Subject: Standing android guide for our science centres

Hello,

I run the exhibit workshop of a group of science centres. We need a life-size female android with an expressive face that stands in the gallery, greets visitors and explains exhibits. She doesn't walk. We will build 50 a year and service them ourselves.

Face, neck, forearms and hands must pass for skin; the rest should look like silver armour. Our animation library has 39 channels, and all must work: two at the waist, three at the neck, six in each arm down to the wrist, one for each of the ten digits, and twelve in the face (eyes, lids, brows, lips, mouth corners, jaw, tongue). She speaks, listens, and sees whom she faces.

With an arm stretched out level she must carry 0.3 kg on the open palm. An arm must swing forward from hanging to level within 1 s, and a blink must close within 0.15 s.

She travels upright through 2.0 m doorways and weighs 65 kg at most. Her base must fit a circle of 650 mm. Nothing may be fixed to the gallery floor, yet a push of 80 N at shoulder height must not tip her, whatever her pose.

Power comes from our floor unit with two 24 V rails. The drive rail gives 600 W (25 A, or 60 A for 5 s), and the stop button opens it. The logic rail gives 2 A and stays on. When the button is pressed, the body and raised arms must stay where they are.

She works indoors, eight hours a day, behind a barrier with an attendant nearby. Our technicians must be able to reach the drives in the face on site and close it again without harming the skin.

Kind regards,
Head of exhibit workshop

**Design reasoning**

**What the brief loads**

Three cases size the body.

- **Level arm.** I allow 2 kg outboard of the shoulder at 0.25 m, which is 4.9 N m. The payload lies 250 + 242 + 60 = 552 mm out and adds 0.3 × 9.81 × 0.552 = 1.6 N m. That makes 6.5 N m held. Reaching 180°/s in 0.2 s with about 0.27 kg m² adds 4.2 N m: 10.7 N m in all.
- **Bow of 20° with both arms forward.** 17 kg at 0.2 m gives 17 × 9.81 × 0.2 × sin 20° = 11 N m. The arms add 13 N m: 24 N m at the waist.
- **Push at the shoulder,** 1.42 m up, on a base that can't be anchored.

**Main choices**

| Question | Option | Result |
|---|---|---|
| Base plate, 12 mm steel | 500 mm | tips at 66 N in the worst pose: fails |
| | 650 mm | 31 kg of plate, 65.3 kg in all: too heavy |
| | **580 mm** | 25 kg of plate, 59 kg in all, tips at 94 N |
| Shoulder drive | 50 mm module, 7 N m | holds the arm, but can't swing it at its rating |
| | **70 mm module, 15 N m** | covers 10.7 N m |
| Finger servos | in the palm | 31 mm tall with a spool; the hollow is under 30 mm deep |
| | **in the forearm, with cords** | five fit, and the hand stays light |
| Head nod and tilt | a servo on each axis | one servo holds 1.2 N m of its rated 1.5: little to spare |
| | **two servos with pushrods** | 0.4 N m each |
| Face skin | bonded to its levers | must be cut for service |
| | **held by magnets** | peels off |

**Standing without anchors**

The legs need no drives, so each is a 35 × 4 mm steel tube, welded to a hip flange above and through an ankle cap to a foot iron below. The high-heeled shoe leaves room for an upright 15 mm plate as the iron. At the foot of the posts, 80 N at the shoulder gives 80 × 1.29 = 103 N m. Shared by two tubes with a section modulus of 2,718 mm³, that is 19 MPa.

The shells of shin, knee, thigh and pelvis clamp round these posts and bear none of her weight.

**Waist, chest and arms**

All large joints use bought hollow modules with a 100:1 strain wave gear, their own driver and a spring-applied brake. The gear can run backward under load, so the brake is what holds a raised arm after a stop.

| Axis | Needed | Rated |
|---|---|---|
| Waist pitch | 24 N m | 40 N m |
| Shoulder pitch, roll | 10.7 N m | 15 N m |
| Elbow, arm twist | 2.4 N m held | 7 N m |
| Wrist | 0.4 N m held | 1.5 N m |

Two 8 mm aluminium side plates, 102 mm apart, form the chest. The waist pitch module carries one and a 6805 bearing on a trunnion carries the other, so the module isn't the only support of the upper body. The arm's brackets are 6 mm aluminium angle. The arm bracket is 46 mm wide at its corner, and 10.7 N m gives 10,700 / 276 = 39 MPa there.

**Fingers on one cord**

A micro servo rated 0.1 N m pulls 20 N on a 5 mm spool radius. I reckon that 60 % passes the sheath: 12 N. The cord's mean lever at a joint is 5.4 mm, which gives 65 N mm. A torsion spring in each joint opens the finger and keeps the cord taut, for 4 to 10 N mm of that. Three joints take 22.7 mm of cord, 260° of the servo's 300°.

The price is a weak grip: about 60 / 84 = 0.7 N at a fingertip, less what the stretched skin takes. The payload therefore lies on the palm.

**A head that nods and a face that opens**

With the body bowed 20° and the head nodded 25°, a 3 kg head with its centre about 60 mm above the pivot asks 3 × 9.81 × 0.06 × sin 45° = 1.2 N m. Two pushrods on 24 mm levers and 16 mm cranks share it.

Eleven micro servos and a stronger one for the jaw fill the skull. Lids and eye tilt run on links with equal 18 mm arms, so a lid turns as fast as its servo. Behind the mouth lie teeth and tongue; lips, mouth corners and tongue are therefore square sliders pulled both ways by sheathed cords. The jaw's linkage gives at least 3.1:1, so 1.55 N m. I estimate that the stretched skin takes 1.0 N m of it wide open, still to be tested.

Fourteen pairs of 6 × 2 mm magnets carry the face. It stays bonded only to the neck skin, on which it folds down for service.

**Materials and processes for 50 sets a year**

Fifty sets can't carry a mould for each of dozens of shells, so shapes come from powder, plate and bar. Only the skins need moulds.

| Family | Material and process | What it asks of the shape |
|---|---|---|
| Base plate, foot irons | S235, laser-cut, drilled | flat outlines |
| Leg posts | S235 tube, sawn, welded | mitred ends |
| Pelvis and chest plates | 6061-T6, laser-cut, drilled and bored | holes from one face |
| Joint brackets | 6061-T6 angle, sawn, milled | two clampings |
| Arm link; trunnion | 6061-T6; stainless 303, turned | round steps |
| Armour, hand bones, head frame | PA12, sintered | open hollows for the powder; pin holes reamed |
| Eyeballs, lids, teeth, nails, tongue | resin, printed, painted | small, smooth pieces |
| Skins | silicone, cast on cores | beads where neck, forearm and hand skins hook on |
| Base pad | rubber, laser-cut | flat |

**Power, cables and senses**

The supply enters behind the left calf, where the drive rail passes a 40 A slow fuse. The main loom climbs behind the post, passes the waist yaw module's 20 mm bore and ends on a fused power board in the chest. Each arm's trunk runs through the bores of shoulder pitch and arm twist, with a free turn under the roll drive between them, then loops free behind the elbow. Two looms of 4 and 3 mm share the neck servo's 8 mm bore. Every module has one keyed plug on a short drop.

Two loudspeakers and four microphones sit behind the chest grille, and each eye holds a camera.

**Order of assembly and service**

1. Weld the legs, bolt them to the plate, and add pelvis plate, waist and chest frame with the electronics.
2. Fit the neck joint, then leg and chest armour.
3. Build the head on its deck, add jaw and skull, and lay on the face.
4. Build each arm outward from the shoulder, clamp its shells on, and add the shoulder cap last.

For service the wig's tape is peeled, the face comes off its magnets, and the skull's screws are free.

**Check against the brief**

The model below doesn't yet include the brakes or self-locking gears that the third weak spot at the end calls for. She isn't released to a gallery until all four are settled.

| Target | Verdict |
|---|---|
| 39 channels | all driven: 2 + 3 + 12 + 10 + 12; travel of neck, fingers, brows, jaw, lips and mouth corners against the skin's pull is to be tested |
| 0.3 kg on a level arm | met by calculation at shoulder (6.5 of 15 N m), elbow (2.4 of 7) and wrist (0.4 of 1.5) |
| Arm to level in 1 s | met: 0.5 s at full speed, about 0.7 s with ramps |
| Blink in 0.15 s | 48° at 560°/s takes 0.09 s, and 60° from the widest opening 0.11 s; run-up to be tested |
| 2.0 m doorway | met: 1,753 mm |
| 650 mm circle | met: 580 mm |
| 65 kg | 59 kg by estimate; the first build must be weighed |
| 80 N push | met by calculation at 59 kg: about 104 N upright, 94 N leaning back with both arms back; a tilt test must confirm it, since a lighter body tips sooner |
| Supply | drive rail: estimated peaks add up to 58 A of 60 A, so the controller must cap their sum; the mean of 25 A is to be tested with real shows. Logic rail: met, since computer, fan and USB devices take (15 + 1.2 + 3.8) / 24 = 0.8 A of 2 A, before losses |
| Hold on stop | waist, shoulders, arm twists and elbows have brakes, but their holding torque has still to be specified, above 24 N m at the waist, 6.5 at the shoulder and 2.4 at twist and elbow; missed for neck, forearm twists and wrists, which have no brakes |
| Speech, hearing, sight | fitted; audibility in a gallery to be tested |
| Skin and armour look | skins on face, neck, hands and lower forearms; missed on the first 97 mm below the elbow, where an armour cuff must give way to skin unless the workshop agrees to it; likeness to be judged on the first build |
| Eight hours a day | not shown: heat of the drives and wear of servos, cords and skins are to be tested |
| Face service | opens and closes on magnets without cutting; wear of the skin by repeated peeling is to be tested |
| 50 a year | processes suit it; not costed |

I accept none of these weak spots. Barrier and stop button keep people away from the first two; the others must still be mended:

- A push of about 100 N does tip her. The centres' barrier therefore stands at least 2.1 m from the plate, so that she can't fall on a visitor: 1.42 m up to the shoulder and 0.68 m of raised arm and hand. With the plate that takes a circle of 4.8 m, and the workshop has still to confirm that each gallery has this room.
- The gap between belt and pelvis closes in a bow, and the armpits are open. Both can pinch a hand, so the barrier keeps visitors 2.1 m away all round, and the stop button stands outside it and is pressed before anyone steps in. The squeeze is still to be measured.
- Neck, forearm twists and wrists have no brakes: after a stop, head and hands sink slowly. Their seven servos must give way to ones with a spring-applied brake or a self-locking gear; what that costs in room, weight, speed and current has to be worked out.
- With the head turned far and nodded, an open jaw can touch a collar plate. The controller must still be made to exclude that pose.

design.py (build123d, millimetres) builds the pieces and their assembly, and ends with product, the parts list, where each made piece names the folder of its shop programs. Its other words: bodies: what moves as one, the first standing still; joins: how the copies of a body hold; joints: a tree, each at 0 in the pose drawn; stops: copies that meet at the end of a range; loops: pins that close a linkage; couples: gears, screws, belts and cables; followers: pushed along until they touch; springs: their two ends; cables: drawn only; order: each copy with the way it comes from, and how far; show: about six seconds of the product at work; slings: cloth or cord fast to two bodies; bends: pressed aside as the other moves; yearly: how many are made in a year; spec: the ratings, loads, sizes and flows of such a product; drives: what moves each axis; tools: tool points with their payload. Part 1 of 6:

FILE: design.py
"""A life-size female android on a round plate: printed armour over a steel and aluminium frame, silicone face and hands, 39 driven axes."""

import math
from collections import namedtuple
from functools import cache

from build123d import *


# Printed shells and their screws
WALL, SEAM = 2.5, 1.4
SUNK, RAISED, PANEL_LINE, SEAM_GROOVE = 1, 1.5, 3, 6  # depth of grooves and sunk panels, height of raised ones; width of a panel line, and of the groove along a leg's seam
BOSS, SEAT, HEAD_ROOM = 9, 6, 6  # boss diameter, plastic under a screw's head, counterbore
PILOT, SMALL_PILOT = 2.3, 1.5  # for tapping screws 2.9 and 1.9
CLEAR = {2: 2.4, 3: 3.4, 4: 4.5, 8: 9}
PITCH = {2: 0.4, 3: 0.5, 4: 0.7, 8: 1.25}
WASHERS = {3: (3.2, 7, 0.5), 4: (4.3, 9, 0.8)}  # ISO 7089: bore, diameter, thickness
BROKEN_EDGE, GLUE_GAP, SLIP = 0.5, 0.2, 0.4  # lead-in; play round a pin that is glued into a print; play of a print on a pilot
PIN_TIGHT, PIN_FREE, PIN_CLOSE = 0.02, 0.1, 0.03  # prints are reamed under a pin's size where it is pressed in, drilled over it where a finger runs, and reamed over it where the eyes run
PEG_TIGHT = 0.1  # a nail's printed pegs are pushed into drilled holes
LEFT, RIGHT, FRONT, BACK = 1, -1, -1, 1

WAIST_TURN, NECK_TURN = -6, 6
ARM_OUT = 17
ARM_POSE = {LEFT: dict(forward=10, twist=31, elbow=91, palm_up=48), RIGHT: dict(forward=12, twist=22, elbow=75, palm_up=48)}

# Bought joint modules: rear face on z = 0, output flange FLANGE_UP beyond the case, a pilot on each; socket is the angle of its one 4-pole socket
Module = namedtuple("Module", "d length flange bore pilot rear_circle out_circle screws thread socket", defaults=[0])
WAIST_MODULE = Module(90, 84, 62, 20, 36, 76, 50, 8, 4)
SHOULDER_MODULE = Module(70, 50, 46, 10, 20, 58, 36, 8, 3)
ARM_MODULE = Module(50, 46, 40, 8, 14, 38, 32, 4, 3, 45)
ROUND_SERVO = Module(40, 40, 30, 8, 12, 30, 22, 4, 3)
MODULES = {"Waist module": WAIST_MODULE, "Shoulder module": SHOULDER_MODULE, "Arm module": ARM_MODULE, "Round servo": ROUND_SERVO}
FLANGE_UP, PILOT_HIGH, MODULE_THREAD = 3, 2, 9
MODULE_PLUG, MODULE_PLUG_Z, MODULE_PLUG_IN = (14, 7, 8), 14, 6  # its size; from the rear face to its middle; depth of its socket

# Bought bus servo of wrist and neck: output axis on z, a horn on each face
BUS_CASE = ((-26, 10), (-10, 10), (-14, 14))
BUS_HORN, BUS_HORN_TOP, BUS_HORN_THREAD = 16, 17, 2.8
BUS_HORN_HOLES, BUS_CASE_HOLES = [(0, -5.5), (0, 5.5), (-5.5, 0), (5.5, 0)], [(-22, -6.5), (-22, 6.5)]

# Bought micro servo of face and fingers: ears' underside on z = 0, output axis on z
MICRO_CASE = ((-16.7, 6.1), (-6.1, 6.1), (-15.9, 6.8))
MICRO_EAR_HOLES, MICRO_EAR, MICRO_COLLAR, MICRO_TOP, MICRO_SPLINE = (-19.2, 8.6), 2.5, 10.8, 13.8, 4.8
SPLINE_TEETH, SPLINE_ROOT, SPLINE_SOCKET, SPLINE_THREAD = 21, 4.3, 4.4, 4.5
HORN = (11.3, 15)  # heights of a crank or spool on the spline
SPOOL_R, SPOOL_RIM, MICRO_BOSS = 5, 7, 6.2  # to the middle of the cord; rim; plastic behind each ear
SPOOL_TIES = [(5.5, turn) for turn in (-18, 18, 162, 198)]  # radius and angle of the holes in the rim, a pair for each cord
CORD_D, CORD_HOLE, SHEATH_D = 0.5, 1.2, 2  # braided line in a close-wound stainless sheath with a PTFE liner
SHEATH_SOCKET, SHEATH_IN, STOP_T = 2.2, 3, 5  # each end of a sheath sits in a socket: diameter, depth, and depth with its floor
MICRO_RATED, MICRO_PEAK, MICRO_SPEED = 0.1, 0.2, 560  # N m, N m, degrees a second
CORD_EFFICIENCY = 0.6  # what the most winding sheath and its pulley leave of the pull

# Bought mini servo of the jaw: ears' underside on z = 0, output axis on z
MINI_CASE = ((-27.5, 7.5), (-7.5, 7.5), (-22, 7))
MINI_EAR_HOLES, MINI_EAR, MINI_LONG, MINI_HORN, MINI_ARM = [(-31, 0), (11, 0)], 2, 48, (9, 13), 8  # its aluminium horn: heights, and radius of its tapped hole
MINI_RATED, MINI_PEAK, MINI_SPEED = 0.5, 1, 400

# Stand: she rests on her right leg, and the left one leans out further
PLATE_D, PLATE_T, PLATE_Y, PAD_T = 580, 12, -40, 3
LEG_LEAN = {LEFT: 8, RIGHT: 4}
KNEE_Z = {LEFT: 592, RIGHT: 610}
HIP_X, HIP_Z, POST_Y = 110, 980, 13
POST_D, POST_WALL, POST_FOOT = 35, 4, 126
ANKLE_CAP_D, ANKLE_CAP_T, IRON_T = 44, 6, 15
IRON = [(-88, 0), (-32, 0), (-8, 40, 20), (20, 66, 16), (43, 50, 10), (45, 0), (60, 0), (60, 62, 20), (33, 108), (-7, 108), (-22, 58, 40), (-50, 22, 30), (-88, 16)]  # y, height
IRON_SCREWS, IRON_THREAD, FOOT_HEAD, FOOT_SINK = (-79, -59, -39, 52.5), 11, 17.9, 18.5
HIP_FLANGE, HIP_FLANGE_T, HIP_SCREWS = (70, 64), 10, (44, 40)
PELVIS_T, PELVIS_HUB = 12, 96
PELVIS_TOP = HIP_Z + PELVIS_T
HIP_PLATE_SCREWS, HIP_SCREW_ROOM = [(x, POST_Y + y) for x, y in ((109, -20), (129, -5), (129, 5), (109, 20))], 4.8
HIP_FOOT_X, HIP_FOOT_T, HIP_RIB_Y, HIP_RIB_T, HIP_RIM = 102, 6, (26, 30), 3, 9  # a hip plate's foot: inner edge, thickness; faces of its outer ribs, from the post; its floor and middle rib; width of its rim
HIP_RIBS = [(HIP_FOOT_X, 0), (220, 0), (220, 129), (137, 129), (HIP_FOOT_X, 22)], [(136, 0), (220, 0), (220, 129), (144, 129), (136, 22)]  # outer and middle rib: x, height over the pelvis plate
# Rows of a sculpted body: z, middle x, half width, front y, back y, fullness in front and behind, y of the widest line
SHOE = [(-4, 0, 31, -123, 65, 1.45, 2.2, -48), (8, 0, 35, -124, 65, 1.45, 2.2, -48), (20, 0, 35, -108, 66, 1.6, 2.2, -44), (32, 0, 34, -76, 67, 2, 2.2, -30), (50, 0, 32, -53, 69, 2.2, 2.2, -10),
        (80, 0, 31, -39, 73, 2.1, 2.2, 12), (110, 0, 31, -30, 66, 2, 2.2, 15), (135, 0, 30, -26, 53, 2, 2.2, 14), (160, 0, 29, -24, 49, 2, 2.2, 13)]
SHOE_ARCH = [(-26, -9), (-2, 36, 20), (21, 57, 10), (37, 46, 6), (41, -9)]
SHOE_TOP = [(-60, 153), (-20, 150), (22, 120), (90, 112)]
SHOE_SCREWS, TOE_CAP, ANKLE_RING = [(-15, 86), (15, 86)], [(-140, 7), (-50, 7), (-60, 60), (-140, 60)], (0, 121, 20, 8)  # x, z; y, z; y, z and both diameters
SHIN = [(112, 0, 30, -29, 54, 2, 2.2, 14), (170, 0, 29, -24, 50, 1.9, 2.2, 14), (220, 0, 28, -20, 52, 1.8, 2.2, 17), (270, 0, 30, -18, 58, 1.8, 2.2, 20), (320, 2, 34, -18, 69, 1.7, 2.2, 25), (370, 2, 40, -26, 78, 1.6, 2.2, 28),
        (420, 1, 46, -40, 80, 1.5, 2.2, 27), (470, -2, 48, -56, 73, 1.5, 2.2, 21), (520, -4, 47, -72, 63, 1.55, 2.2, 13), (555, -4, 46, -82, 58, 1.6, 2.2, 9), (590, -4, 45, -72, 57, 1.7, 2.2, 9)]
THIGH = [(575, -3, 46, -57, 61, 2.1, 2.2, 6), (640, -4, 48, -60, 61, 1.9, 2.2, 5), (700, -4, 53, -69, 66, 1.9, 2.2, 4), (760, -2, 63, -79, 71, 1.9, 2.2, 2), (820, 1, 72, -89, 75, 2, 2.2, 0), (880, 3, 76, -94, 80, 2, 2.2, 0),
         (940, 4, 76, -94, 88, 2.1, 2.2, 0), (1000, 4, 75, -90, 90, 2.2, 2.2, 0), (1060, 1, 67, -82, 72, 2.4, 2.3, -4), (1135, -5, 46, -70, 34, 2.8, 2.6, -16)]
KNEE = [(-62, 0, 27, -42, 46, 2, 2.2, 10), (-35, 0, 33, -53, 50, 2.1, 2.2, 8), (-5, 0, 36, -56, 52, 2.4, 2.2, 6), (25, 0, 34, -50, 51, 2.2, 2.2, 6), (58, 0, 30, -41, 48, 2, 2.2, 8)]
SHIN_TOP = [(-120, -26), (-70, -28), (10, -42), (120, -56)]  # y, height over the knee
KNEECAP_FACET, SHIN_FLANK = [(-62, -27), (-80, -58)], [(-52, -20), (-60, -64, 30), (-17, -210, 2), (-9, -20)]
KNEE_PIVOT, KNEE_NOTCH_D, KNEE_STUD = (3, -43), 16, (11, 37)  # y, height over the knee; notch in the shin; diameter and reach of the stud behind it
KNEE_CAP = [(20, (-42, -14), (-40, 24)), (11, (-61, 2), (-55, 30))]  # foot and face: half width, y and z of the lower and the upper edge
THIGH_FOOT = [(-120, 40), (-54, 38), (-40, 22), (6, -8), (120, -2)]
HIP_SEAM = [(96, 986), (125, 955, 150), (172, 904, 40), (260, 900)]  # x, z
GROIN_EDGE = [(0, 826), (66, 836, 25), (88, 905, 150)]
THIGH_LINES = [(-52, 850), (-66, 807), (-58, 765), (-26, 684), (-32, 600)], [(-26, 684), (POST_Y, 672)]  # y, z on the inner side
HIP_PLATE_TOP, HIP_NOTCH = 1122, (32, 908)  # width and top of the notch over the thigh's seam
HIP_SHIELD = [(-100, 1130), (-100, 1115), (-52, 1115), (-62, 1020, 90), (-20, 944, 24), (26, 1004, 70), (8, 1115), (100, 1115), (100, 1130)]  # y, z; it runs into the lip along the top
SHIN_TILT, THIGH_TILT = {LEFT: (35, 8), RIGHT: (35, -4)}, {LEFT: (0, -17), RIGHT: (0, 6)}  # about x and y
SHIN_CLAMPS, THIGH_CLAMPS, ROOT_CLAMP, LEG_CLAMP_SPREAD, LEG_RIB, LEG_SADDLE_WALL = (385, 490), (690, 785), 915, 24, (8, 34), 6
SOCKET_AT, SOCKET_WAY, SOCKET_D, SOCKET_PITCH = (13, 59, 328), (0.36, 0.48, -0.8), 25, 1.5  # behind the left calf: outward from the post, y, z
SOCKET_PANEL, SOCKET_THREAD, SOCKET_NOSE, SOCKET_NUT, SOCKET_NUT_T = (9, 12), 12, (2, 11), 29, 4  # inner and outer face of its seat; thread behind and before the flange; across flats
FUSE_HOLDER, FUSE_AT, FUSE_EAR, FUSE_EAR_T = (22, 54, 17), (65, 446), 15, 2.5  # inside that calf: y and z of its foot; from its middle to each screw
PELVIS = [(868, 0, 16, -22, 34, 2, 2, 6), (888, 0, 40, -44, 60, 2, 2.2, 8), (930, 0, 70, -57, 82, 2.2, 2.4, 8), (990, 0, 94, -62, 90, 2.6, 2.6, 8), (1040, 0, 96, -66, 80, 2.6, 2.6, 4), (1090, 0, 93, -76, 72, 2.5, 2.5, 0), (1160, 0, 90, -80, 76, 2.4, 2.4, 0)]
THIGH_ROOT = [(808, 127, 53, -68, 60, 2, 2.2, 0), (850, 120, 56, -76, 66, 2, 2.2, 0), (900, 106, 62, -78, 68, 2, 2.2, 0), (945, 102, 58, -66, 66, 2, 2.2, 2), (968, 102, 48, -48, 58, 2, 2.2, 4)]
BELLY_TOP = 1146
BELLY_PAD = [[(-26, -84, 1140), (26, -84, 1140), (0, -86, 1095)], [(-26, -86, 1095), (26, -86, 1095), (0, -68, 1030)]], [[(26, -85, 1140), (26, -86, 1095), (46, -68, 1095)]]
BELLY_NOTCH, BELLY_LINE = [(0, 1134, 3), (23, BELLY_TOP + 1), (-23, BELLY_TOP + 1)], [(-23, 1134), (0, 1121), (23, 1134)]  # x, z
PELVIS_PADS = [([(68, 1104), (100, 1104), (100, 1140), (68, 1140)], 3), ([(51, 1100, 2), (65, 1104, 2), (65, 1134, 2), (51, 1126, 2)], RAISED)]  # x, z, and height
PELVIS_PAD_Y, PELVIS_SLOT, CHEVRON_SLIT = (-120, -6), [(-40, 1129), (-22, 1129)], [(88, 1067), (100, 1069)]  # y; y, z; x, z
CHEVRON = [(0, 968), (36, 968), (44, 992), (95, 1030), (97, 1088), (74, 1092), (38, 1022), (0, 1022)]
CHEVRON_PLAN = [(0, -82), (37, -82), (100, -62), (100, -57), (36, -77), (0, -77)]
GROIN_PLATE = [(0, 893), (9, 893), (32, 965), (0, 965)]
HIP_DISC_AT, HIP_DISC_D = (63, -66, 972), 46
CHEVRON_SCREWS, GROIN_SCREWS = [(-20, -71, 995), (20, -71, 995)], [(-9, -66, 948), (9, -66, 948)]

# Waist and chest frame
WAIST_Z, SHOULDER_X, SHOULDER_Y, SHOULDER_Z = 1160, 175, -8, 1420
WAIST_YOKE_T = 10
CHEST_IN, CHEST_T = 51, 8  # inner face and thickness of the side plates
CHEST_OUT = CHEST_IN + CHEST_T
SIDE_PLATE = [(-36, 1124, 35), (36, 1124, 35), (36, 1196, 12), (44, 1210, 12), (44, 1458, 8), (-44, 1458, 8), (-44, 1210, 12), (-36, 1196, 12)]  # y, z
SIDE_WINDOWS = [(-10, 1305, 26, 96), (2, 1232, 24, 24)]  # y, z, width, height
WAIST_BEARING, BEARING_SEAT = (25, 37, 7), 36.98  # 6805, in a seat of N7
NECK_Y, NECK_DECK_Z, NECK_DECK_T, NECK_DECK_DEPTH, NECK_DECK_THREAD = -5, 1374, 8, 64, 10
NECK_DECK_SCREWS = [(y, NECK_DECK_Z + NECK_DECK_T / 2) for y in (-26, 22)]
# Where each cover is screwed to the side plates: y, z
LUG_T, LUG_HIGH = 4, 12
BREAST_SCREWS, BAFFLE_SCREWS = [(-37, 1366), (-25, 1366), (-38, 1390)], [(-37, 1322), (-37, 1298)]
RIB_SCREWS, MIDRIFF_SCREWS = [(-37, 1259), (-27, 1259), (-37, 1281)], [(-37, 1240), (-25, 1240)]
BELT_SCREWS = {FRONT: [(-30, 1214), (-18, 1214)], BACK: [(22, 1214), (34, 1214)]}
FLANK_SCREWS, BACK_SCREWS = [(22, 1345), (22, 1288)], [(37, 1360), (37, 1268)]
TRAY_SCREWS, COLLAR_SCREWS = [(12, 1256), (12, 1358)], [(-36, 1450), (36, 1450)]
FLANK_FEET = [(CHEST_OUT, -30, 1336), (CHEST_OUT + LUG_T, -39, 1270)]  # under the front of a flank plate: one stands on the side plate, one on the rib plate's web
# Breastplate and rib plate stand on two deep webs (y, z), which level shelves (z, and half a plan in x, y) brace sideways
BREAST_WEB = [(-200, 1360), (-20, 1360), (-20, 1372), (-32, 1372, 2), (-32, 1392), (-45, 1406), (-45, 1416), (-200, 1416)]
RIB_WEB = [(-200, 1238), (-86, 1238), (-86, 1253, 3), (-22, 1253), (-22, 1265), (-32, 1275), (-32, 1287), (-88, 1287), (-92, 1268, 2), (-116, 1268), (-119, 1264), (-200, 1264)]
BREAST_SHELVES = [(1360, [(0, -105), (35, -105), (CHEST_OUT, -50), (CHEST_OUT, -42), (135, -56), (135, -200), (0, -200)]), (1413, [(CHEST_OUT, -45), (120, -54), (120, -200), (CHEST_OUT, -200)])]
RIB_SHELVES = [(1253, [(0, -112), (35, -112), (CHEST_OUT, -50), (CHEST_OUT + LUG_T, -50), (84, -125), (84, -200), (0, -200)]), (1280, [(CHEST_OUT, -42), (130, -72), (130, -88), (CHEST_OUT, -88)])]
SHELF_T, BREAST_KNEE_Y, BREAST_KNEE = 3, -74, [(102, 1361), (140, 1361), (140, 1294), (120, 1294)]  # a knee under the shelf holds each wing: x, z
# Chest armour
CHEST = [(1205, 0, 92, -124, 70, 2.6, 2.6, -20), (1250, 0, 113, -139, 84, 2.8, 2.6, -28), (1280, 0, 126, -145, 90, 3, 2.6, -36), (1315, 0, 131, -152, 94, 3, 2.6, -40), (1348, 0, 128, -148, 95, 2.8, 2.7, -36),
         (1378, 0, 121, -127, 93, 2.8, 2.9, -24), (1405, 0, 116, -105, 88, 3, 3.2, -12), (1430, 0, 113, -87, 80, 3.3, 3.5, -4), (1470, 0, 108, -62, 62, 3.6, 3.6, 0)]
BREAST_EDGE = [(0, 1355), (62, 1350, 40), (104, 1290), (150, 1290), (150, 1440), (102, 1448, 6), (60, 1454, 6), (30, 1429, 14), (0, 1429)]  # x, z
BREAST_SIDE = [(-68, 1200), (-68, 1288), (-48, 1345, 60), (-52, 1400), (-46, 1470)]  # y, z
BREAST_CREASE = [(1290, 104), (1350, 62), (1400, 38), (1430, 30)]  # z, x
RIB_EDGE = [(0, 1222), (49, 1224, 6), (100, 1264), (150, 1284), (150, 1287.5), (103, 1287.5), (78, 1270, 60), (0, 1265)]
FLANK_EDGE = [(-65, 1288), (-65, 1262), (-38, 1243, 4), (22, 1250, 10), (43, 1272), (43, 1374), (-18, 1370, 20), (-45, 1345)]
FLANK_LINES = [(-67, 1289), (-42, 1271), (20, 1249)], [(-52, 1292), (-35, 1339), (-12, 1360)]  # over the kite, and along the front edge
FLANK_KITE = [(-61, 1277, 1), (-61, 1264, 2), (-37, 1248, 3), (-6, 1252, 1), (-43, 1266, 8)]
FLANK_PAD = [(8, 1262, 4), (22, 1256, 4), (35, 1271, 4), (15, 1281, 4)]
BACK_EDGE = [(0, 1236), (70, 1240, 20), (140, 1275), (140, 1375), (106, 1385, 10), (104, 1457, 6), (0, 1457)]
BACK_Y = 45.5
BACK_LAND, BACK_LAND_X = [(44, 1385), (52, 1387, 4), (50.5, 1423, 30), (44, 1442)], (100, 115)  # y, z of the land inside each armhole's edge
GRILLE_Y, GRILLE_R, GRILLE_FIRST_ROW = -134, 190, 1275
GRILLE_EDGE = [(0, 1264), (58, 1265.5), (80, 1268), (108, 1286), (108, 1294), (68, 1354), (0, 1358)]
CELL, CELL_PITCH = 6.6, 8.4
BAFFLE_Y, SPEAKER_X, SPEAKER_Z = -98, 33, 1312
GRILLE_SCREWS = [(x, BAFFLE_Y - 3, z) for x in (-68, 68) for z in (1277, 1343)]
MIC_BOARD, MIC_Y, MIC_DUCT, MIC_GASKET = (110, 10), -121, 3, (7, 1)  # behind the lowest row of cells; bore of a duct; a foam ring as squeezed
MIC_PORTS, MIC_HOLES = [k * CELL_PITCH for k in (-6, -2, 2, 6)], [(k * CELL_PITCH, 0) for k in (-4, 4)]
BELT_PLAN = [(0, -103), (50, -103), (86, -72), (104, -20), (104, 30), (70, 82), (0, 86)]
BELT_EDGE = {FRONT: [(0, 1171), (52, 1171), (88, 1191), (110, 1202), (110, 1236), (80, 1231), (51, 1198), (0, 1198)], BACK: [(0, 1196), (110, 1202), (110, 1236), (60, 1228), (0, 1228)]}
BELT_HOLES, BELT_SLOTS = [(77, 1221), (82, 1224), (82, 1217)], [([(-48, 1225), (-37, 1226)], 6), ([(-12, 1225), (-2, 1225)], 2.5)]  # x, z; y, z and width
MIDRIFF_PLAN, MIDRIFF_Z = [(0, -96), (44, -96), (76, -68), (90, -24), (90, 0)], (1190, 1252)
MIDRIFF_WINDOW = [(-64, 1248, 1), (-62, 1234, 1), (-45, 1248, 1)]  # y, z
COLLAR_Z, COLLAR_RING, COLLAR_LAND = 1459, 48, 1  # the last is the upright edge of the lip over the skin's bead
COLLAR_FACETS = [[(50, -67, 1460), (116, -50, 1460), (64, -30, 1492)], [(64, -30, 1494), (102, -16, 1491), (64, 20, 1496)], [(50, 62, 1460), (116, 44, 1460), (64, 20, 1496)], [(116, -46, 1464), (116, 44, 1464), (104, 0, 1490)]]
COLLAR_BLEND, COLLAR_SCOOP, COLLAR_SCOOP_SLOPE = 7, [(12, 6), (57, 6), (52, 18, 3), (25, 29, 3)], 7  # on the front facet, from its inner corner
COLLAR_PLATE_SCREWS, COLLAR_RIBS = [(101, 2), (95, 25)], (-16, 12)
# Electronics on the tray
TRAY_Z, TRAY_POST = (1214, 1371), 6
CLIP_Y, CLIP_WALL, CLIP_WIDE, CLIP_HOLE, CLIP_PILOT = -40, 1.2, 10, 4.4, 3.1
LOOM_CLIPS = {"main": (0, 1256.5, 8), "waist": (-30, 1256.5, 5), "left arm": (33, 1367, 6), "right arm": (-33, 1367, 6)}  # x, z and diameter of the loom
POWER_BOARD, POWER_BOARD_Z, BOARD_T = (92, 100), 1312, 1.6
POWER_BOARD_HOLES = [(x * 42, y * 46) for x in (-1, 1) for y in (-1, 1)]
LIMB_PLUGS, CONVERTER_PLUGS = {"right arm": (-27.5, 34), "head": (0, 34), "left arm": (27.5, 34)}, {"Converter 12 V": (-20, 1.5), "Converter 6 V": (20, 1.5)}  # their middles on the board
INLET_PLUG, SHOULDER_PLUG, WAIST_PLUG, COMPUTER_PLUG, FAN_PLUG = (0, -35), (39, -12), (-29, -39), (30.5, -39), (37, -29)
COMPUTER, COMPUTER_Z, COMPUTER_HOLES = (58, 86), 1318, [(x * 24.5, y * 29) for x in (-1, 1) for y in (-1, 1)]
SMALL_UNIT, SMALL_UNIT_Z, SMALL_UNIT_HOLES = (44, 30), 1236, [(-18, -11), (18, 11)]  # converters and amplifier
FAN_AT, FAN_T, FAN_HOLES = (0, 82, 1320), 10, [(-16, -16), (16, 16)]

# Arm: drawn as the left one, hanging, thumb forward. Heights count from the shoulder, the elbow or the wrist
UPPER_ARM, FOREARM = 250, 242
ANGLE_T = 6  # wall of the arm's angle brackets
ROLL_REAR, TWIST_REAR, LINK_END, ELBOW_REAR, FORE_REAR = 25, -64, -214, -24, -48  # faces of the modules
LINK_D, LINK_CIRCLE, LINK_THREAD, LINK_SPIGOT, LINK_BORE_DEPTH, LINK_CABLE_HOLE = 24, 17, 8, 10, 86, (-188, 10)
CAP_POST_SCREWS = [(-7, 27), (7, 27)]  # y, z
ELBOW_LOOP = {LEFT: 58, RIGHT: 68}  # from the elbow's axis to the bight of its cable
CUFF_CLIP_Y, CUFF_CLIP_Z, FOREARM_LOOM = 30.5, (4, 18), 4  # the clip that takes that cable along with the cuff; its diameter
ELBOW_COVER_T, UPPER_STRIP, CUFF_LINE_Z = 3.5, 16, -84
ELBOW_BOSS_D, ELBOW_COVER_HOLE = 22, (-29, 3)  # raised disc on the elbow's covers; place and diameter of the hole down the outer one
UPPER_NOTCH, UPPER_NOTCH_RIM = [(0, -232), (26, -232), (18, -178, 16), (0, -178)], [(0, -232), (30, -232), (22, -172, 20), (0, -172)]  # x, z
CUFF_RIBS, CUFF_RIB_D, CUFF_RIB_HALF = (-56, -60), 5, 9  # heights of the hinge-like ribs that cross the seam
CUFF_WINDOW, CUFF_HORN = [(19, -100), (27, -100), (27, -81, 2), (19, -81, 2)], [(-33, -51), (-23, -51), (-25, -41, 1)]  # y, z
SHOULDER = [(-124, 0, 39, -40, 40, 2.2, 2.2), (-85, 0, 40, -42, 42, 2.3, 2.3), (-45, 0, 41, -44, 44, 2.6, 2.6), (-5, 0, 41, -44, 44, 3.4, 3.4), (30, -2, 37, -43, 43, 3.6, 3.6)]
SHOULDER_EDGE = [(-60, -118), (60, -118), (60, -8), (34, -2), (14, 16, 8), (-4, 12, 8), (-10, -22, 20), (-26, -42), (-60, -56)]  # x, z
SHOULDER_CLAMP, UPPER_CLAMP, CUFF_CLAMP = (-100, 30), (-142, 24), (-74, 25)  # height, spread of the screws
CAP_FACETS = [[(-9, -27, 77), (-9, 27, 77), (51, 0, 0)], [(51, -31, 0), (51, 31, 0), (47, 0, -68)]], [[(-9, 27, 77), (51, 31, 0), (33, 50, -6)], [(51, 31, 0), (47, 22, -68), (33, 50, -6)], [(0, 50, 0), (9, 50, 0), (0, 50, 9)]]
CAP_EDGE = [(-12, 90), (-20, 42, 8), (16, 20, 15), (32, -6, 15), (33, -46, 15), (42, -68), (80, -68), (80, 90)]
CAP_HINGE, CAP_TRACK, CAP_RUNNER_Z, CAP_BLEND = (-12, 64), 42, -60, 12
POST_EYE, CAP_EYE, SPRING_EYE = (-49, 33), (2, 52), 2.4  # x, z on the yoke and on the cap; diameter of the hole, and thickness
CAP_SPRING_WIRE, CAP_SPRING_D, CAP_SPRING_COILS, CAP_SPRING_FREE = 0.5, 6, 24, 23  # 0.16 N/mm: 3.4 N on a hanging arm, 4.5 N on a raised one
UPPER = [(-220, 0, 31, -33, 33, 2.2, 2.2), (-185, 0, 34, -37, 36, 2.2, 2.2), (-150, 0, 37.5, -39.5, 39, 2.2, 2.2), (-114, 0, 39, -40, 40, 2.2, 2.2)]
CUFF = [(-104, 0, 34.5, -34.5, 34.5, 2, 2, 0), (-75, 0, 36, -36, 36.5, 2.2, 2.3, 0), (-45, 0, 36, -35, 37, 2.4, 3, 0), (-5, 0, 35, -33, 37, 2.4, 3.5, 0), (26, 0, 29, -28, 35, 2.4, 3.5, 0)]
CUFF_EDGE = [(-50, -96), (50, -96), (50, 20), (27, 20), (24.5, -10), (24.5, -50), (-50, -50)]  # y, z
SKIN_WALL = 2
FOREARM_SKIN = [(-333, -1, 11, -38.8, 38.4, 5, 5), (-320, -1, 12.5, -39.5, 39, 3.6, 3.6), (-300, -1, 15, -40, 40, 2.7, 2.7), (-276, -1, 17.5, -36, 36, 2.5, 2.5), (-256, 0, 18.5, -29.5, 29.5, 2.4, 2.4), (-236, 0, 19, -26, 26, 2.4, 2.4),
                (-205, 0, 22, -27, 27, 2.3, 2.3), (-170, 0, 27, -30, 30, 2.2, 2.2), (-135, 0, 31, -33, 33, 2.1, 2.1), (-112, 0, 31.5, -32, 32, 2, 2), (-90, 0, 30, -30, 30, 2, 2)]
SKIN_TOP, WRIST_CREASE = -97, -258
SKIN_STRETCH, BEAD_HIGH, BEAD_WIDE, UNDER_SHELL = 0.2, 1.5, 3, 1.5  # a skin is stretched over a printed shell, and the bead inside its rim hooks into a groove
COVER_SPAN, COVER_SEATS, COVER_SCREWS, COVER_SEAT_T = (-212, -104), [(-110, SKIN_TOP), (-207, -203)], [((5, 25, -108), (0, 1, 0)), ((15, 10, -205), (1, 0, 0))], 2
PALM_SPAN, PALM_BACK, PALM_SLOTS = (-83, -9), -24, [(y, (-60, -36)) for y in (-16, 0, 16)]  # from the wrist: its ends, the end of its hollow, and slots in its back
THUMB_MOUND = [(-4, 0, 10.7, -10.7, 10.7, 2, 2), (7, 1, 12.5, -12, 14, 2, 2), (18, 3, 14, -12, 18, 2, 2), (27, 5, 12, -7, 18, 2, 2), (33, 7, 6, 2, 14, 2, 2)]
# Digits: knuckle (x, y, z from the wrist), spread, bend toward the palm, kind
DIGITS = {"index": ((-1, -27.9, -96), 2, 6, "finger"), "middle": ((-1, -9.3, -97), 0, 8, "finger"), "ring": ((-1, 9.3, -96), -2, 11, "finger"), "little": ((-2, 27.6, -95), -5, 14, "little"), "thumb": ((-11, -49, -57), 30, 10, "thumb")}
LINKS = {"finger": (42, 25, 17), "little": (30, 25, 17), "thumb": (30, 22)}
DIGIT_PIECES = {"finger": ("Finger link long", "Finger link middle", "Finger tip"), "little": ("Finger link short", "Finger link middle", "Finger tip"), "thumb": ("Finger link short", "Thumb tip")}
DIGIT_SKINS = {"finger": "Finger skin", "little": "Little finger skin", "thumb": "Thumb skin"}
DIGIT_R = {"finger": (9, 8.2, 7.5, 6.4), "little": (8.6, 8, 7.3, 6.4), "thumb": (9.8, 8.6, 7.4)}  # skin at each joint and at the tip
FINGERTIP = [(5, 1.03), (1, 0.88), (-1.2, 0.6), (-2.2, 0.34)]  # height over the end of the last link, share of the radius
CURL, SLEEVE_ROOT, NAIL_BACK, NAIL_PEGS = 8, 9, 8, (-3, 0)
# A digit's joints, from the knuckle out: diameter of the bone, width of the tongue and of its slot, radius of its eye, pin, and the spring's diameter, coils and degrees of wind-up on a straight joint
FingerJoint = namedtuple("FingerJoint", "bone tongue slot eye pin coil coils wound")
FINGER_JOINTS = [FingerJoint(14, 9.2, 3.6, 4.4, 4, 5.8, 6, 70), FingerJoint(12, 7.8, 3.6, 3.7, 3, 4.8, 6, 45), FingerJoint(10, 6, 3.6, 3.2, 3, 4.8, 6, 45)]
CORD_R, EYE_PLAY, SKIN_SLACK = 3.7, 0.3, 0.3  # from a pin to the cord; room round an eye; room round a bone where the skin slides
JOINT_GAP, FULL_CURL = 6, 80  # from a pin to the shoulder on either side; degrees a joint
WRIST_CHEEK, WRIST_CHEEK_D, WRIST_SLEEVE = 3.5, 19, (2.2, 3)  # cheeks of palm and forearm frame; bore (ISO 273 fine, M2) and diameter of the steel sleeves by which they are screwed to the wrist servo
KNUCKLE_SHANK, KNUCKLE_FLAT, KNUCKLE_SCREW, KNUCKLE_SHEATH = (12, 24), 2.5, 18, -2.9  # from its pin: the part in the palm, x of the flat, z of the screw, x of the sheath
FINGER_SPRING_WIRE, FINGER_SPRING_LEG = 0.45, 9  # music wire; both sizes give 4 to 5 N mm on a straight joint, 10 on a curled one
FINGER_SERVOS = [(-13, -116, 1), (0, -127, -1), (13, -116, 1), (-7, -161, 1), (7, -172, -1)]  # y, z, turn
FINGER_STOPS = [(-141, 24), (-186, 19)]  # z and half width of the cross wall under each row of spools
DECK_X, RIB_HALF = (-1, 2), 10
SERVO_HUB, SERVO_HUB_AT, SERVO_HUB_HOLES, SERVO_HUB_PLUGS, SERVO_HUB_INLET = (40, 12), (7, 0, -144), [(-17, 0), (17, 0)], (-12, -7.5, -3, 7.5, 12), 2.2

# Neck
NECK_PIVOT_Z, PUSH_SERVO_X, PUSH_SERVO_Z, PUSH_CRANK, PUSH_LEVER, BALL_OUT = 1573, 14, 1462, 16, 24, 6
CROSS, HEAD_FLANGE, HEAD_FLANGE_UP, HEAD_CIRCLE = (36, 18, 9), (48, 50, 5), 15, 40
CROSS_WINDOW, NECK_PIN_SEAT, NECK_BUSH, PIN_LEAD = (23, 6.2), 3.98, (4, 5.5, 4), 0.3  # reamed for pins of 4 m6, which run in wrapped bushes to ISO 3547; lead-in of the holes
CRADLE_HALF, CRADLE_WALL, CRADLE_BACK, CRADLE_DRAW = 32, 6, 2.5, 0.2  # half width; walls at the servos' ends and behind them; gap to the post, which its screws draw on
CRADLE_SCREWS = [(x, PUSH_SERVO_Z + z) for x in (-28, 28) for z in (-11, 27)]
NECK_WALL, NECK_CRANK_T = 2.5, 4
NECK = [(1410, 0, 98, -92, 72, 3.2, 3, -4), (1438, 0, 96, -75, 66, 3.1, 2.8, -4), (1460, 0, 86, -64, 59, 2.7, 2.4, -3), (1475, 0, 68, -61, 52, 2.3, 2.1, -3), (1490, 0, 53, -61, 43, 2.1, 2, -7), (1510, 0, 46, -63, 36, 2, 2, -11),
        (1540, 0, 44, -67, 32, 2, 2, -16), (1600, 0, 45, -71, 30, 2, 2, -19)]
NECK_EDGE = [(-120, 1420), (-50, 1420), (-50, COLLAR_Z + 3), (90, COLLAR_Z + 3), (90, 1585), (25, 1578), (-76, 1521), (-120, 1521)]  # y, z
# Head: its origin lies at eye height
HEAD_AT = (0, -35, 1628)
HEAD = [(-110, 0, 9, -77, -56, 2, 2, -67), (-107, 0, 19, -84, -36, 2, 2, -60), (-99, 0, 30, -88, -6, 2, 2, -47), (-86, 0, 43, -88, 30, 2, 2, -30), (-68, 0, 55, -90, 58, 2.1, 2.1, -16), (-50, 0, 63, -88, 73, 2.2, 2.2, -9),
        (-30, 0, 69, -86, 82, 2.5, 2.2, -5), (-10, 0, 71, -86, 88, 2.6, 2.3, -2), (15, 0, 72, -88, 91, 2.7, 2.3, 0), (40, 0, 72, -88, 91, 2.6, 2.3, 0), (65, 0, 67, -79, 85, 2.4, 2.2, 2), (85, 0, 55, -63, 70, 2.2, 2.1, 3),
        (99, 0, 38, -42, 48, 2, 2, 3), (106, 0, 20, -20, 26, 2, 2, 3), (108, 0, 8, -5, 11, 2, 2, 3)]
FACE_WALL, SKULL_WALL, FACE_REAR = 2, 2, 6
EYE_X, EYE_Y, EYE_R, STALK = 33, -65, 14, 2.5
LID_R, SOCKET_R, IRIS_D, LASH_SPAN, LASH_R = (14.5, 15.3), 15.7, 13.5, (-6, 12), 21
EYE_OPENING = [(-14.5, -2), (-7, 6.6), (3, 8.8), (11, 6), (15, 1.2)], [(15, 1.2), (9, -4), (0, -5.8), (-8, -4.4), (-14.5, -2)]  # upper and lower edge, from the eye's middle
NOSE = [(-50, 0), (-46, 3), (-43, 11.5), (-39, 17.5), (-34, 18), (-25, 12), (-12, 5), (0, 1), (14, 0)]  # z, height
NOSE_WIDTH = [(-46, 8), (-36, 10), (-24, 9.5), (0, 9), (14, 11)]
MOUTH_Z, MOUTH_HALF = -68, 19
# Hills and hollows of the face: x, z, height, width in x and z
FACE_HILLS = [(12, -40, 6.5, 5.5, 5.5), (5.5, -63, 4.6, 9.5, 4.2), (0, -74.5, 3.9, 13, 5), (0, -68, -1.2, 20, 1.8), (0, -97, 1.2, 14, 9), (36, -34, 5.5, 19, 20), (30, 21, 1.2, 22, 7)]
FACE_HOLLOWS = [(22, 1, -5.5, 13, 12), (38, 3, -2.5, 14, 11), (23, -68, -1.2, 6, 6), (0, -85, -1.3, 15, 4.5)]
WIG = [(-136, 0, 93, -64, 106, 2.3, 2.3, 18), (-112, 0, 98, -74, 113, 2.3, 2.3, 16), (-70, 0, 97, -85, 115, 2.3, 2.3, 12), (-25, 0, 92, -94, 110, 2.4, 2.3, 8), (18, 0, 86, -97, 104, 2.6, 2.3, 4), (48, 0, 80, -95, 98, 2.5, 2.3, 3),
       (78, 0, 68, -80, 85, 2.3, 2.2, 3), (102, 0, 48, -55, 60, 2.1, 2.1, 3), (117, 0, 25, -27, 32, 2, 2, 3), (122, 0, 7, -5, 11, 2, 2, 3)]
WIG_HEM, FRINGE_Z, STRANDS = -129, 20, 44
# Inside the head, with places on the servo walls as y, z
DECK_Z, WALL_X = (-40, -37), (32, 35.5)
NAPE_Z, NAPE_HALF, NAPE_SQUEEZE, NAPE_SCREWS = -60, 18, 0.6, [(x, 63, -44) for x in (-9, 9)]
CHEEK_SHELL, JAW_SHELL = (33, -60), (31, [(-100, -99), (-48, -99), (-30, -78), (-30, -64), (-100, -64)])  # under the skin beside the mouth: inner x and lower edge; inner x and outline
HEAD_DECK = [(0, -76), (24, -74), (50, -48), (54, -22), (54, 21), (42, 21), (42, 47), (36, 56), (0, 56)]  # the sheaths pass through the bay in each side
SERVO_WALL = [(-17, -37), (55, -37), (55, 40), (40, 52), (-20, 52), (-36, 63), (-53, 63), (-53, 24), (-17, 24)]
LINK_LONG, CRANK_R, YAW_CRANK_R, LINK_T = 64, 18, 9, 2.4
LID_LINK_SLOPE, PITCH_LINK_SLOPE, LID_LEVER_TURN, PITCH_LEVER_TURN = -10, 18, 33, 95  # degrees up from straight back
BROW_SERVO, BROW_PAD = (-44, 38), (32, -80, 24)
SPOOL_SERVOS, SPOOL_STOP = [(31, -10), (31, 29), (47, 8)], 16.5  # the spools' axes; from an axis down to its sheaths
ADJUSTER_THREAD, ADJUSTER_HEAD = 8, 5  # lengths of a hollow M3 screw under one sheath of each pair
YAW_SERVO_BACK, EYE_POST_SCREWS, EYE_FLOOR, TEETH_Y = 29, [(-11.5, -62), (11.5, -62)], -8.3, (-78, -77)
LID_SPLIT, LID_EDGE, LID_RANGE, PIVOT_BOSS = 76, 154, (-12, 48), 5.3  # degrees up from straight back; the eye is shut at the range's end
EYE_AXLE, EYE_POST_HALF, EYE_EARS, LID_END_PLAY = 3, 3, [(3.2, 5.2), (14.4, 18)], 0.15  # a lid's hub runs on the axle between two ears of the eye frame
EYE_BOSS = 3  # half height of the boss at a stalk's end
LID_BOW, LID_BOW_R, LID_BOW_T, LID_BRIDGE = 68, 18, 4.4, (8, 13.5)  # the rib of a lid's carrier: degrees up from straight back, radius, thickness, and radii where it passes the outer ear
PIVOT_SLEEVE, PIVOT_EYE, LINK_GAP = (2, 3, 3), 5.6, 0.3  # bore, diameter and length of the brass sleeves that the links run on; diameter of a link's eye; room beside it
WALL_SCREWS, SKULL_SCREWS = [(-4, -31), (42, -31)], {FRONT: [(53, -22, -31), (50, -43, -31)], BACK: [(54, 14, -31)]}
JAW_PIVOT, JAW_X, JAW_LUG = (-8, -50), (41.5, 45.7), 52
JAW_SERVO, JAW_CRANK_TURN, JAW_PIN, JAW_GAIN = (-4, -13, -23), 140, (-38, -50), 3.1  # degrees up from straight back; y, z of the link's lower pin; least ratio of the linkage. The skin takes 1 N m wide open
JAW_LINK_T, JAW_SLEEVE, JAW_CLEVIS = 4, (3, 4, 4.5), 12  # bore, diameter and length of the sleeve on the horn; width of the clevis
JAW_STAND, JAW_STAND_T, JAW_SLOT = [(-32, -37), (14, -37), (2, 12), (-20, 12), (-20, -31)], 9, (-33, -23)  # y, z of the rib that carries the servo; y of the slot for its link
JAW_BEAM, JAW_BEAM_Y, JAW_FLOOR, CHIN_TOP = [(0, -55), (26, -55), (30, -59), (JAW_X[1], -59), (JAW_X[1], -70), (14, -70), (9, -65), (0, -65)], (-42, -33), (-99, -96), -89  # x, z
JAW_LAND, CHIN_NOTCH = [(-100, CHIN_TOP), (-62, CHIN_TOP), (-72, -75), (-76, -62), (-100, -62)], 7  # y, z of the land beside the mouth; width over which a chin magnet's funnel is open above and below
JAW_KEEL = [(-70, -97), (-54, -97), (-34, -70), (-51, -70), (-57, -80), (-70, -80)]  # y, z
SLIDER, SLIDER_LONG, SLIDER_PIN, TONGUE_PIN = 4, 34, 21, 44  # square; from the skin or the tip to the end and to the stop pin
GUIDE_HALF, GUIDE_EAR = 4.5, (8.5, 2.2)  # reach and thickness of the ears
PULLEY_R, PULLEY, PULLEY_HUB, PULLEY_AHEAD = 4, (9, 2.8), (2, 3.6, 3.2), 1.5  # to the middle of the cord; diameter and width; bore, diameter and width of its inner ring; from its axis back to the guide
GUIDE_CORD = GUIDE_HALF + PULLEY_HUB[2] / 2
SLIDERS = {"upper lip": ((0, -86.3, -56), (0, 1, 0)), "lower lip": ((0, -83.3, -83), (0, 1, 0)), "left mouth corner": ((24, -77.5, -65.2), (0.3, 0.82, 0.49)), "right mouth corner": ((-24, -77.5, -65.2), (-0.3, 0.82, 0.49))}
# The face hangs on pairs of magnets, one on a flat seat in the skin and one in a cup: on each slider, and at these seats of the left side, each with its way inward
MAGNET, MAGNET_CUP, ANCHOR_SEAT = (6, 2), (8, 0.8, 5), 9  # diameter and thickness; diameter, and depths of rim and foot under the seat; diameter
RIM_ANCHORS = [((61, -1, -48), (-0.9, 0, 0.4)), ((69.5, -1, 20), (-1, 0, 0)), ((56, -1, 79.5), (-0.8, 0, -0.6))]
CHIN_ANCHOR, BROW_ANCHOR = ((12.5, -82, -94), (-0.5, 0.9, 0.1)), ((28, -82.5, 27.5), (-0.3, 1, 0))
SLIDER_TRAVEL, TONGUE_TRAVEL, TONGUE_AT = 8, 20, (0, -72, -67)
SERVO_BOARD, SERVO_BOARD_Z = (76, 48), 10
SERVO_BOARD_HOLES = [(x * 33.75, y * 19) for x in (-1, 1) for y in (-1, 1)]
SERVO_PLUGS, SERVO_PLUG_Y = [3 + 5.8 * k for k in range(6)], 10
USB_HUB, USB_HUB_AT, USB_HUB_HOLES, USB_HUB_PLUGS = (40, 14), (0, 70, 56), [(-17, 0), (17, 0)], (-10.5, -3.5, 3.5, 10.5)

LINK_BALL_R, LINK_BALL_TOP = 3.5, 2.7  # rod ends
# Loudspeaker, as sold
SPEAKER_D = 50  # outside diameter
SPEAKER_H = 16  # depth over all
SPEAKER_RIM = 3  # width of the gasket on the rim
SPEAKER_RIM_H = 1  # gasket thickness
SPEAKER_TRAY = 8  # basket depth, rim to floor
SPEAKER_FLOOR = 39  # diameter of the basket's floor
SPEAKER_CUP = 25  # magnet cup diameter
SPEAKER_VENT = 5  # vents in the floor


# ---- Shaping: plain solids, outlines and lofts that the pieces are built from ----

X, Y, Z = Vector(1, 0, 0), Vector(0, 1, 0), Vector(0, 0, 1)
FRONT_VIEW = Plane(origin=(0, 0, 0), x_dir=X, z_dir=-Y)  # outlines in x and z
SIDE_VIEW = Plane(origin=(0, 0, 0), x_dir=Y, z_dir=X)  # outlines in y and z
ON_FLOOR = (Align.CENTER, Align.CENTER, Align.MIN)
HANGING = (Align.CENTER, Align.CENTER, Align.MAX)


def at(point, axis, across=None):
    """The place at a point with its z along axis and its x along across."""
    return Plane(origin=point, z_dir=axis, x_dir=across).location


def polar(radius, degrees):
    return radius * math.cos(math.radians(degrees)), radius * math.sin(math.radians(degrees))


def bolt_circle(diameter, count):
    return [polar(diameter / 2, 360 * (k + 0.5) / count) for k in range(count)]


def rod(start, end, diameter):
    way = Vector(end) - Vector(start)
    return Solid.make_cylinder(diameter / 2, way.length, Plane(origin=start, z_dir=way))


def block(xs, ys, zs):
    return Solid.make_box(*(abs(b - a) for a, b in (xs, ys, zs)), Plane(origin=[min(span) for span in (xs, ys, zs)]))


def ball(centre, radius):
    """A sphere with its poles along x."""
    return Solid.make_sphere(radius, Plane(origin=centre, x_dir=-Z, z_dir=X))


def outline(corners):
    """A face through corners (u, v), or (u, v, r) where the corner is rounded."""
    face = Face(Wire.make_polygon([corner[:2] for corner in corners]))
    for u, v, *radius in corners:
        if radius:
            face = face.fillet_2d(radius[0], [face.vertices().sort_by_distance((u, v, 0))[0]])
    return face


def prism(view, corners, span=(-400, 400)):
    """An outline drawn in a view and run along x, y or z from span[0] to span[1]."""
    axis = Vector(*map(abs, view.z_dir))
    return Solid.extrude((view * outline(corners)).moved(Pos(axis * span[0])), axis * (span[1] - span[0]))


def both_sides(half):
    """An outline from its right half."""
    return half + [(-u, *rest) for u, *rest in reversed(half) if u]


def bar(view, points, width, span):
    """A flat bar with round ends and knees along a line of points."""
    parts = [prism(view, [(u + du, v + dv) for (u, v), (du, dv) in zip((a, b, b, a), [polar(s * width / 2, 90 + math.degrees(math.atan2(b[1] - a[1], b[0] - a[0]))) for s in (1, 1, -1, -1)])], span) for a, b in zip(points, points[1:])]
    axis = Vector(*map(abs, view.z_dir))
    ends = [view.from_local_coords(point) for point in points]
    return parts[0].fuse(*parts[1:], *(rod(p + axis * span[0], p + axis * span[1], width) for p in ends))


def faceted(rings):
    """A solid with straight facets through rings of points."""
    return Solid.make_loft([Wire.make_polygon(ring) for ring in rings], ruled=True)


def cut(*tools):
    add(list(tools), mode=Mode.SUBTRACT)


def keep(tool):
    add(tool, mode=Mode.INTERSECT)


def mirrored(part):
    with BuildPart() as other:
        add(part.mirror(Plane.YZ))
    return other.part


def read(table, u):
    """The value at u in a table of (u, value), straight between its entries and level beyond its ends."""
    u = min(max(u, table[0][0]), table[-1][0])
    (a, p), (b, q) = next(pair for pair in zip(table, table[1:]) if u <= pair[1][0])
    return p + (q - p) * (u - a) / (b - a)


def bell(*terms):
    """A smooth hill of height 1; each term is (distance, width)."""
    return math.exp(-sum((distance / width) ** 2 for distance, width in terms))


def evened(rows, count):
    """Rows at even steps, on curves that pass through the given ones and never overshoot them."""
    steps = [math.hypot(b[0] - a[0], max(abs(v - u) for u, v in zip(a[1:5], b[1:5]))) for a, b in zip(rows, rows[1:])]
    rates = [[(v - u) / h for u, v in zip(a, b)] for a, b, h in zip(rows, rows[1:], steps)]
    slopes = [rates[0], *([2 * p * q / (p + q) if p * q > 0 else 0 for p, q in zip(a, b)] for a, b in zip(rates, rates[1:])), rates[-1]]
    out = []
    for i in range(count):
        s, k = i * sum(steps) / (count - 1), 0
        while k < len(steps) - 1 and s > steps[k]:
            s, k = s - steps[k], k + 1
        t, h = s / steps[k], steps[k]
        out.append([(1 + 2 * t) * (1 - t) ** 2 * a + t * (1 - t) ** 2 * h * p + t * t * (3 - 2 * t) * b + t * t * (t - 1) * h * q for a, b, p, q in zip(rows[k], rows[k + 1], slopes[k], slopes[k + 1])])
    return out

def rings_of(rows, count, points, form=None, crowd=0.0):
    """Rings of points through rows (z, middle x, half width, front y, back y, fullness in front, fullness behind, y of the widest line).
    Fullness 2 is an ellipse, 3 is full. form moves each point; crowd gathers the points toward the front."""
    rings = []
    for z, x, half, front, back, n_front, n_back, mid in evened([(*r, (r[3] + r[4]) / 2)[:8] for r in rows], count):
        ring = []
        for k in range(points):
            turn = math.tau * k / points - math.pi
            turn -= crowd * math.sin(turn)
            across, ahead = math.sin(turn), math.cos(turn)
            depth, n = (front - mid, n_front) if ahead > 0 else (mid - back, n_back)
            reach = (abs(across) ** n + abs(ahead) ** n) ** (-1 / n)
            point = (x + half * across * reach, mid + depth * ahead * reach, z)
            ring.append(Vector(form(*point) if form else point))
        rings.append(ring)
    return rings


def sculpted(rings, wall=0.0):
    """The smooth solid through rings, or the room inside it behind a wall."""
    wires, last = [], len(rings) - 1
    for i, ring in enumerate(rings):
        below, above = rings[max(i - 1, 0)], rings[min(i + 1, last)]
        points = [p - (ring[(k + 1) % len(ring)] - ring[k - 1]).cross(above[k] - below[k]).normalized() * wall for k, p in enumerate(ring)]
        if i in (0, last):
            points = [Vector(p.X, p.Y, ring[0].Z + (-wall if i else wall)) for p in points]
        wires.append(Wire([Edge.make_spline(points, periodic=True, parameters=list(range(len(points) + 1)))]))
    return Solid.make_loft(wires)


def gem(facets, inside, wall=0.0, blend=0.0):
    """The solid behind flat facets, each through three points, or the room inside it behind a wall; blend is the radius between the facets."""
    solid = Solid.make_box(500, 500, 500, Plane(origin=Vector(inside) - Vector(250, 250, 250)))
    for a, b, c in (map(Vector, facet) for facet in facets):
        normal = (b - a).cross(c - a).normalized()
        normal *= math.copysign(1, normal.dot(a - Vector(inside)))
        solid = solid.split(Plane(origin=a - normal * wall, z_dir=normal), Keep.BOTTOM)
    ridges = [edge for edge in solid.edges() if max(map(abs, edge.center() - Vector(inside))) < 249]
    return solid.fillet(blend - wall, ridges) if blend else solid


def reflected(facets, axis):
    """Facets and their mirror images; axis is 0 for x, 1 for y."""
    return facets + [[tuple(-v if k == axis else v for k, v in enumerate(point)) for point in facet] for facet in facets]


# ---- Screw bosses in printed pieces. A place has z = 0 on the joint face and +z toward the screw's head ----


def boss(place, low, high):
    return place * rod((0, 0, low), (0, 0, high), BOSS)


def head_hole(place, seat=SEAT):
    return place * (rod((0, 0, -1), (0, 0, seat), CLEAR[3]) + rod((0, 0, seat), (0, 0, 150), HEAD_ROOM))


def small_head_hole(place, seat):
    return place * (rod((0, 0, -1), (0, 0, seat), 2.2) + rod((0, 0, seat), (0, 0, 20), 4.4))


def pilot_hole(place, depth=8.0, diameter=PILOT):
    return place * rod((0, 0, -depth), (0, 0, 1), diameter)


def clamp_screws(place, spread):
    """The two screws of a clamp; the clamped tube runs along the place's z and the screws come from its +y."""
    return [place * at((x, -SEAM / 2, 0), Y) for x in (-spread, spread)]


def clamp_saddle(place, diameter, spread):
    """A ring round the tube, and a boss on each side that runs out to both walls of the shell."""
    return [place * rod((0, 0, -6), (0, 0, 6), diameter + 6), place * block((-spread, spread), (-7, 7), (-3, 3)), *(boss(screw, -150, 150) for screw in clamp_screws(place, spread))]


def clamp_holes(place, diameter, spread, half=12):
    screws = clamp_screws(place, spread)
    return [place * rod((0, 0, -half), (0, 0, half), diameter), *map(head_hole, screws), *map(pilot_hole, screws)]


def half_of(shell, side, y=0.0, lay=Location()):
    """The front (-1) or back (1) half of a shell, with half the seam taken off."""
    with BuildPart() as half:
        add(lay * (shell & block((-400, 400), (y + side * SEAM / 2, side * 400), (-400, 1900))))
    return half.part


# ---- Stand: plate, leg posts, leg shells and pelvis. Shells of a leg are drawn as left ones; the right ones are mirrored ----


def laid(tilts, side):
    """The long shells are drawn tilted, as they fit the printer."""
    return Rot(tilts[side][0], 0, 0) * Rot(0, tilts[side][1], 0) * Pos(-side * HIP_X, 0, -KNEE_Z[side])


def post_out(side, z):
    return HIP_X + (HIP_Z - z) * math.tan(math.radians(LEG_LEAN[side]))


def on_post(side, z, way=1):
    """A place on the post's axis; way is the side that it is drawn on."""
    return Pos(way * post_out(side, z), POST_Y, z) * Rot(0, -way * LEG_LEAN[side], 0)


def foot_x(side):
    return side * post_out(side, POST_FOOT)


PLATE_X = round((foot_x(LEFT) + foot_x(RIGHT)) / 2)
POST_TOP = HIP_Z - HIP_FLANGE_T
FOOT_SCREWS = [(foot_x(side) - PLATE_X, y - PLATE_Y) for side in (LEFT, RIGHT) for y in IRON_SCREWS]
HIP_HOLES = [(x * HIP_SCREWS[0] / 2, y * HIP_SCREWS[1] / 2) for x in (-1, 1) for y in (-1, 1)]


def sided(side, part):
    return part if side == LEFT else part.mirror(Plane.YZ)


def make_base_plate():
    with BuildPart() as plate:
        Cylinder(PLATE_D / 2, PLATE_T, align=ON_FLOOR)
        chamfer(plate.edges().sort_by(Axis.Z)[-1], BROKEN_EDGE)
        with Locations(*[at((x, y, 0), -Z) for x, y in FOOT_SCREWS]):
            CounterSinkHole(CLEAR[8] / 2, FOOT_SINK / 2, counter_sink_angle=90)  # ISO 10642 M8
    return plate.part


def make_base_pad():
    """Under the plate"""
    with BuildPart() as pad:
        Cylinder(PLATE_D / 2 - 5, PAD_T, align=ON_FLOOR)
    return pad.part


def make_foot_iron():
    with BuildPart() as iron:
        with BuildSketch():
            add(outline(IRON))
        extrude(amount=IRON_T)
        cut(*(rod((y, 0, IRON_T / 2), (y, IRON_THREAD, IRON_T / 2), 8) for y in IRON_SCREWS))
    return iron.part


def make_ankle_cap():
    with BuildPart() as cap:
        Cylinder(ANKLE_CAP_D / 2, ANKLE_CAP_T, align=ON_FLOOR)
    return cap.part


def post_length(side):
    return (POST_TOP - POST_FOOT) / math.cos(math.radians(LEG_LEAN[side]))


def leg_post(side):
    with BuildPart() as post:
        with BuildSketch(Plane.XY.offset(-10)):
            Circle(POST_D / 2)
            Circle(POST_D / 2 - POST_WALL, mode=Mode.SUBTRACT)
        extrude(amount=post_length(side) + 20)
        for z, part in ((0, Keep.TOP), (post_length(side), Keep.BOTTOM)):
            split(bisect_by=Plane(Pos(0, 0, z) * Rot(0, side * LEG_LEAN[side], 0)), keep=part)
    return post.part


def make_leg_post_left():
    return leg_post(LEFT)


def make_leg_post_right():
    return leg_post(RIGHT)


def make_hip_flange():
    with BuildPart() as flange:
        with BuildSketch():
            RectangleRounded(*HIP_FLANGE, 8)
            Circle(6, mode=Mode.SUBTRACT)  # vents the post
            with Locations(*HIP_HOLES):
                Circle(4, mode=Mode.SUBTRACT)
        extrude(amount=HIP_FLANGE_T)
    return flange.part


LOOM_HOLE = (60, 22, 14)  # x, y, diameter
PELVIS_HOLES = [*((x, y, CLEAR[4]) for x, y in bolt_circle(WAIST_MODULE.rear_circle, WAIST_MODULE.screws)), *((side * HIP_X + x, POST_Y + y, CLEAR[8]) for side in (LEFT, RIGHT) for x, y in HIP_HOLES),
                *((side * x, y, 4) for side in (LEFT, RIGHT) for x, y in HIP_PLATE_SCREWS)]  # those of 4 are tapped M4


def make_pelvis_plate():
    length, width = 2 * HIP_X + HIP_FLANGE[0], HIP_FLANGE[1]
    with BuildPart() as plate:
        with BuildSketch():
            with Locations((0, POST_Y)):
                RectangleRounded(length, width, 8)
            Circle(PELVIS_HUB / 2)
            fillet(vertices().filter_by(lambda v: abs(v.X) < PELVIS_HUB / 2), 12)
        extrude(amount=PELVIS_T)
        for x, y, diameter in [(0, 0, WAIST_MODULE.pilot), LOOM_HOLE, *PELVIS_HOLES]:
            with Locations((x, y, PELVIS_T)):
                Hole(diameter / 2)
    return plate.part


def stiletto(x, y, z):
    """Draws the shoe in to its slim heel."""
    slim = read([(-25, 0), (0, 0.25), (30, 1), (62, 1), (70, 0.6)], y) * read([(30, 1), (55, 0.6), (80, 0)], z)
    return x + slim * (13 * math.tanh(x / 7) - x), y, z


def shoe_screws():
    return [at((x, POST_Y - SEAM / 2, z), Y) for x, z in SHOE_SCREWS]


@cache
def shoe():
    rings, screws = rings_of(SHOE, 30, 56, stiletto, crowd=-0.1), shoe_screws()
    seats = [block((-40, 40), (POST_Y - 9, POST_Y + 9), (81, 91)), block((-11, 11), (-80, 80), (83, 89)), block((-11, 11), (-70, -64), (0, 40)), *(boss(screw, -80, 80) for screw in screws)]
    with BuildPart() as shell:
        add([sculpted(rings), sculpted(rings, -RAISED) & prism(SIDE_VIEW, TOE_CAP)])
        cut(sculpted(rings, WALL).cut(*seats))
        keep(prism(SIDE_VIEW, [(-150, 0), (90, 0), *SHOE_TOP[::-1], (-150, 153)]))
        cut(prism(SIDE_VIEW, SHOE_ARCH), prism(SIDE_VIEW, IRON, (-(IRON_T + SLIP) / 2, (IRON_T + SLIP) / 2)))
        cut(*map(head_hole, screws), *map(pilot_hole, screws))
        y, z, *diameters = ANKLE_RING
        ring, hub = (rod((-50, y, z), (50, y, z), diameter) for diameter in diameters)
        cut(*(groove - sculpted(rings, SUNK) for groove in (ring - hub, bar(SIDE_VIEW, TOE_CAP[1:3], PANEL_LINE, (-50, 50)))))
    return shell.part


def make_shoe_vamp():
    return half_of(shoe(), FRONT, POST_Y)


def make_shoe_heel():
    with BuildPart() as heel:
        add(half_of(shoe(), BACK, POST_Y))
        add([boss(screw, 0, SEAM + 1) - head_hole(screw) for screw in shoe_screws()])  # these meet the vamp across the seam
    return heel.part


def leg_rings(side, rows, form=None):
    """Rows whose middle is counted outward from the post."""
    lift = KNEE_Z[side] - sum(KNEE_Z.values()) / 2

    def follow(x, y, z):
        x, y, z = form(x, y, z) if form else (x, y, z)
        return x + post_out(side, min(z, HIP_Z)) - max(z - HIP_Z, 0) / 10, y, z + lift * read([(200, 0), (560, 1), (640, 1), (900, 0)], z)

    return rings_of(rows, 34, 44, follow)


def shin_form(x, y, z):
    """A smooth hollow in the flank on each side of the keel, which runs down from the knee."""
    hollow = 3 * bell((y - read([(380, 5), (560, -28)], z), 16), (z - 490, 70))
    return x - math.copysign(hollow, x), y, z


def hip_form(x, y, z):
    """The raised shield on the hip plate."""
    edge = math.hypot((y + 4) / read([(910, 34), (1000, 46), (1120, 26)], z), max(abs(z - 1030) - 50, 0) / 65)
    return x + (x > 0) * 5 / (1 + math.exp(min(12 * (edge - 1), 30))), y, z
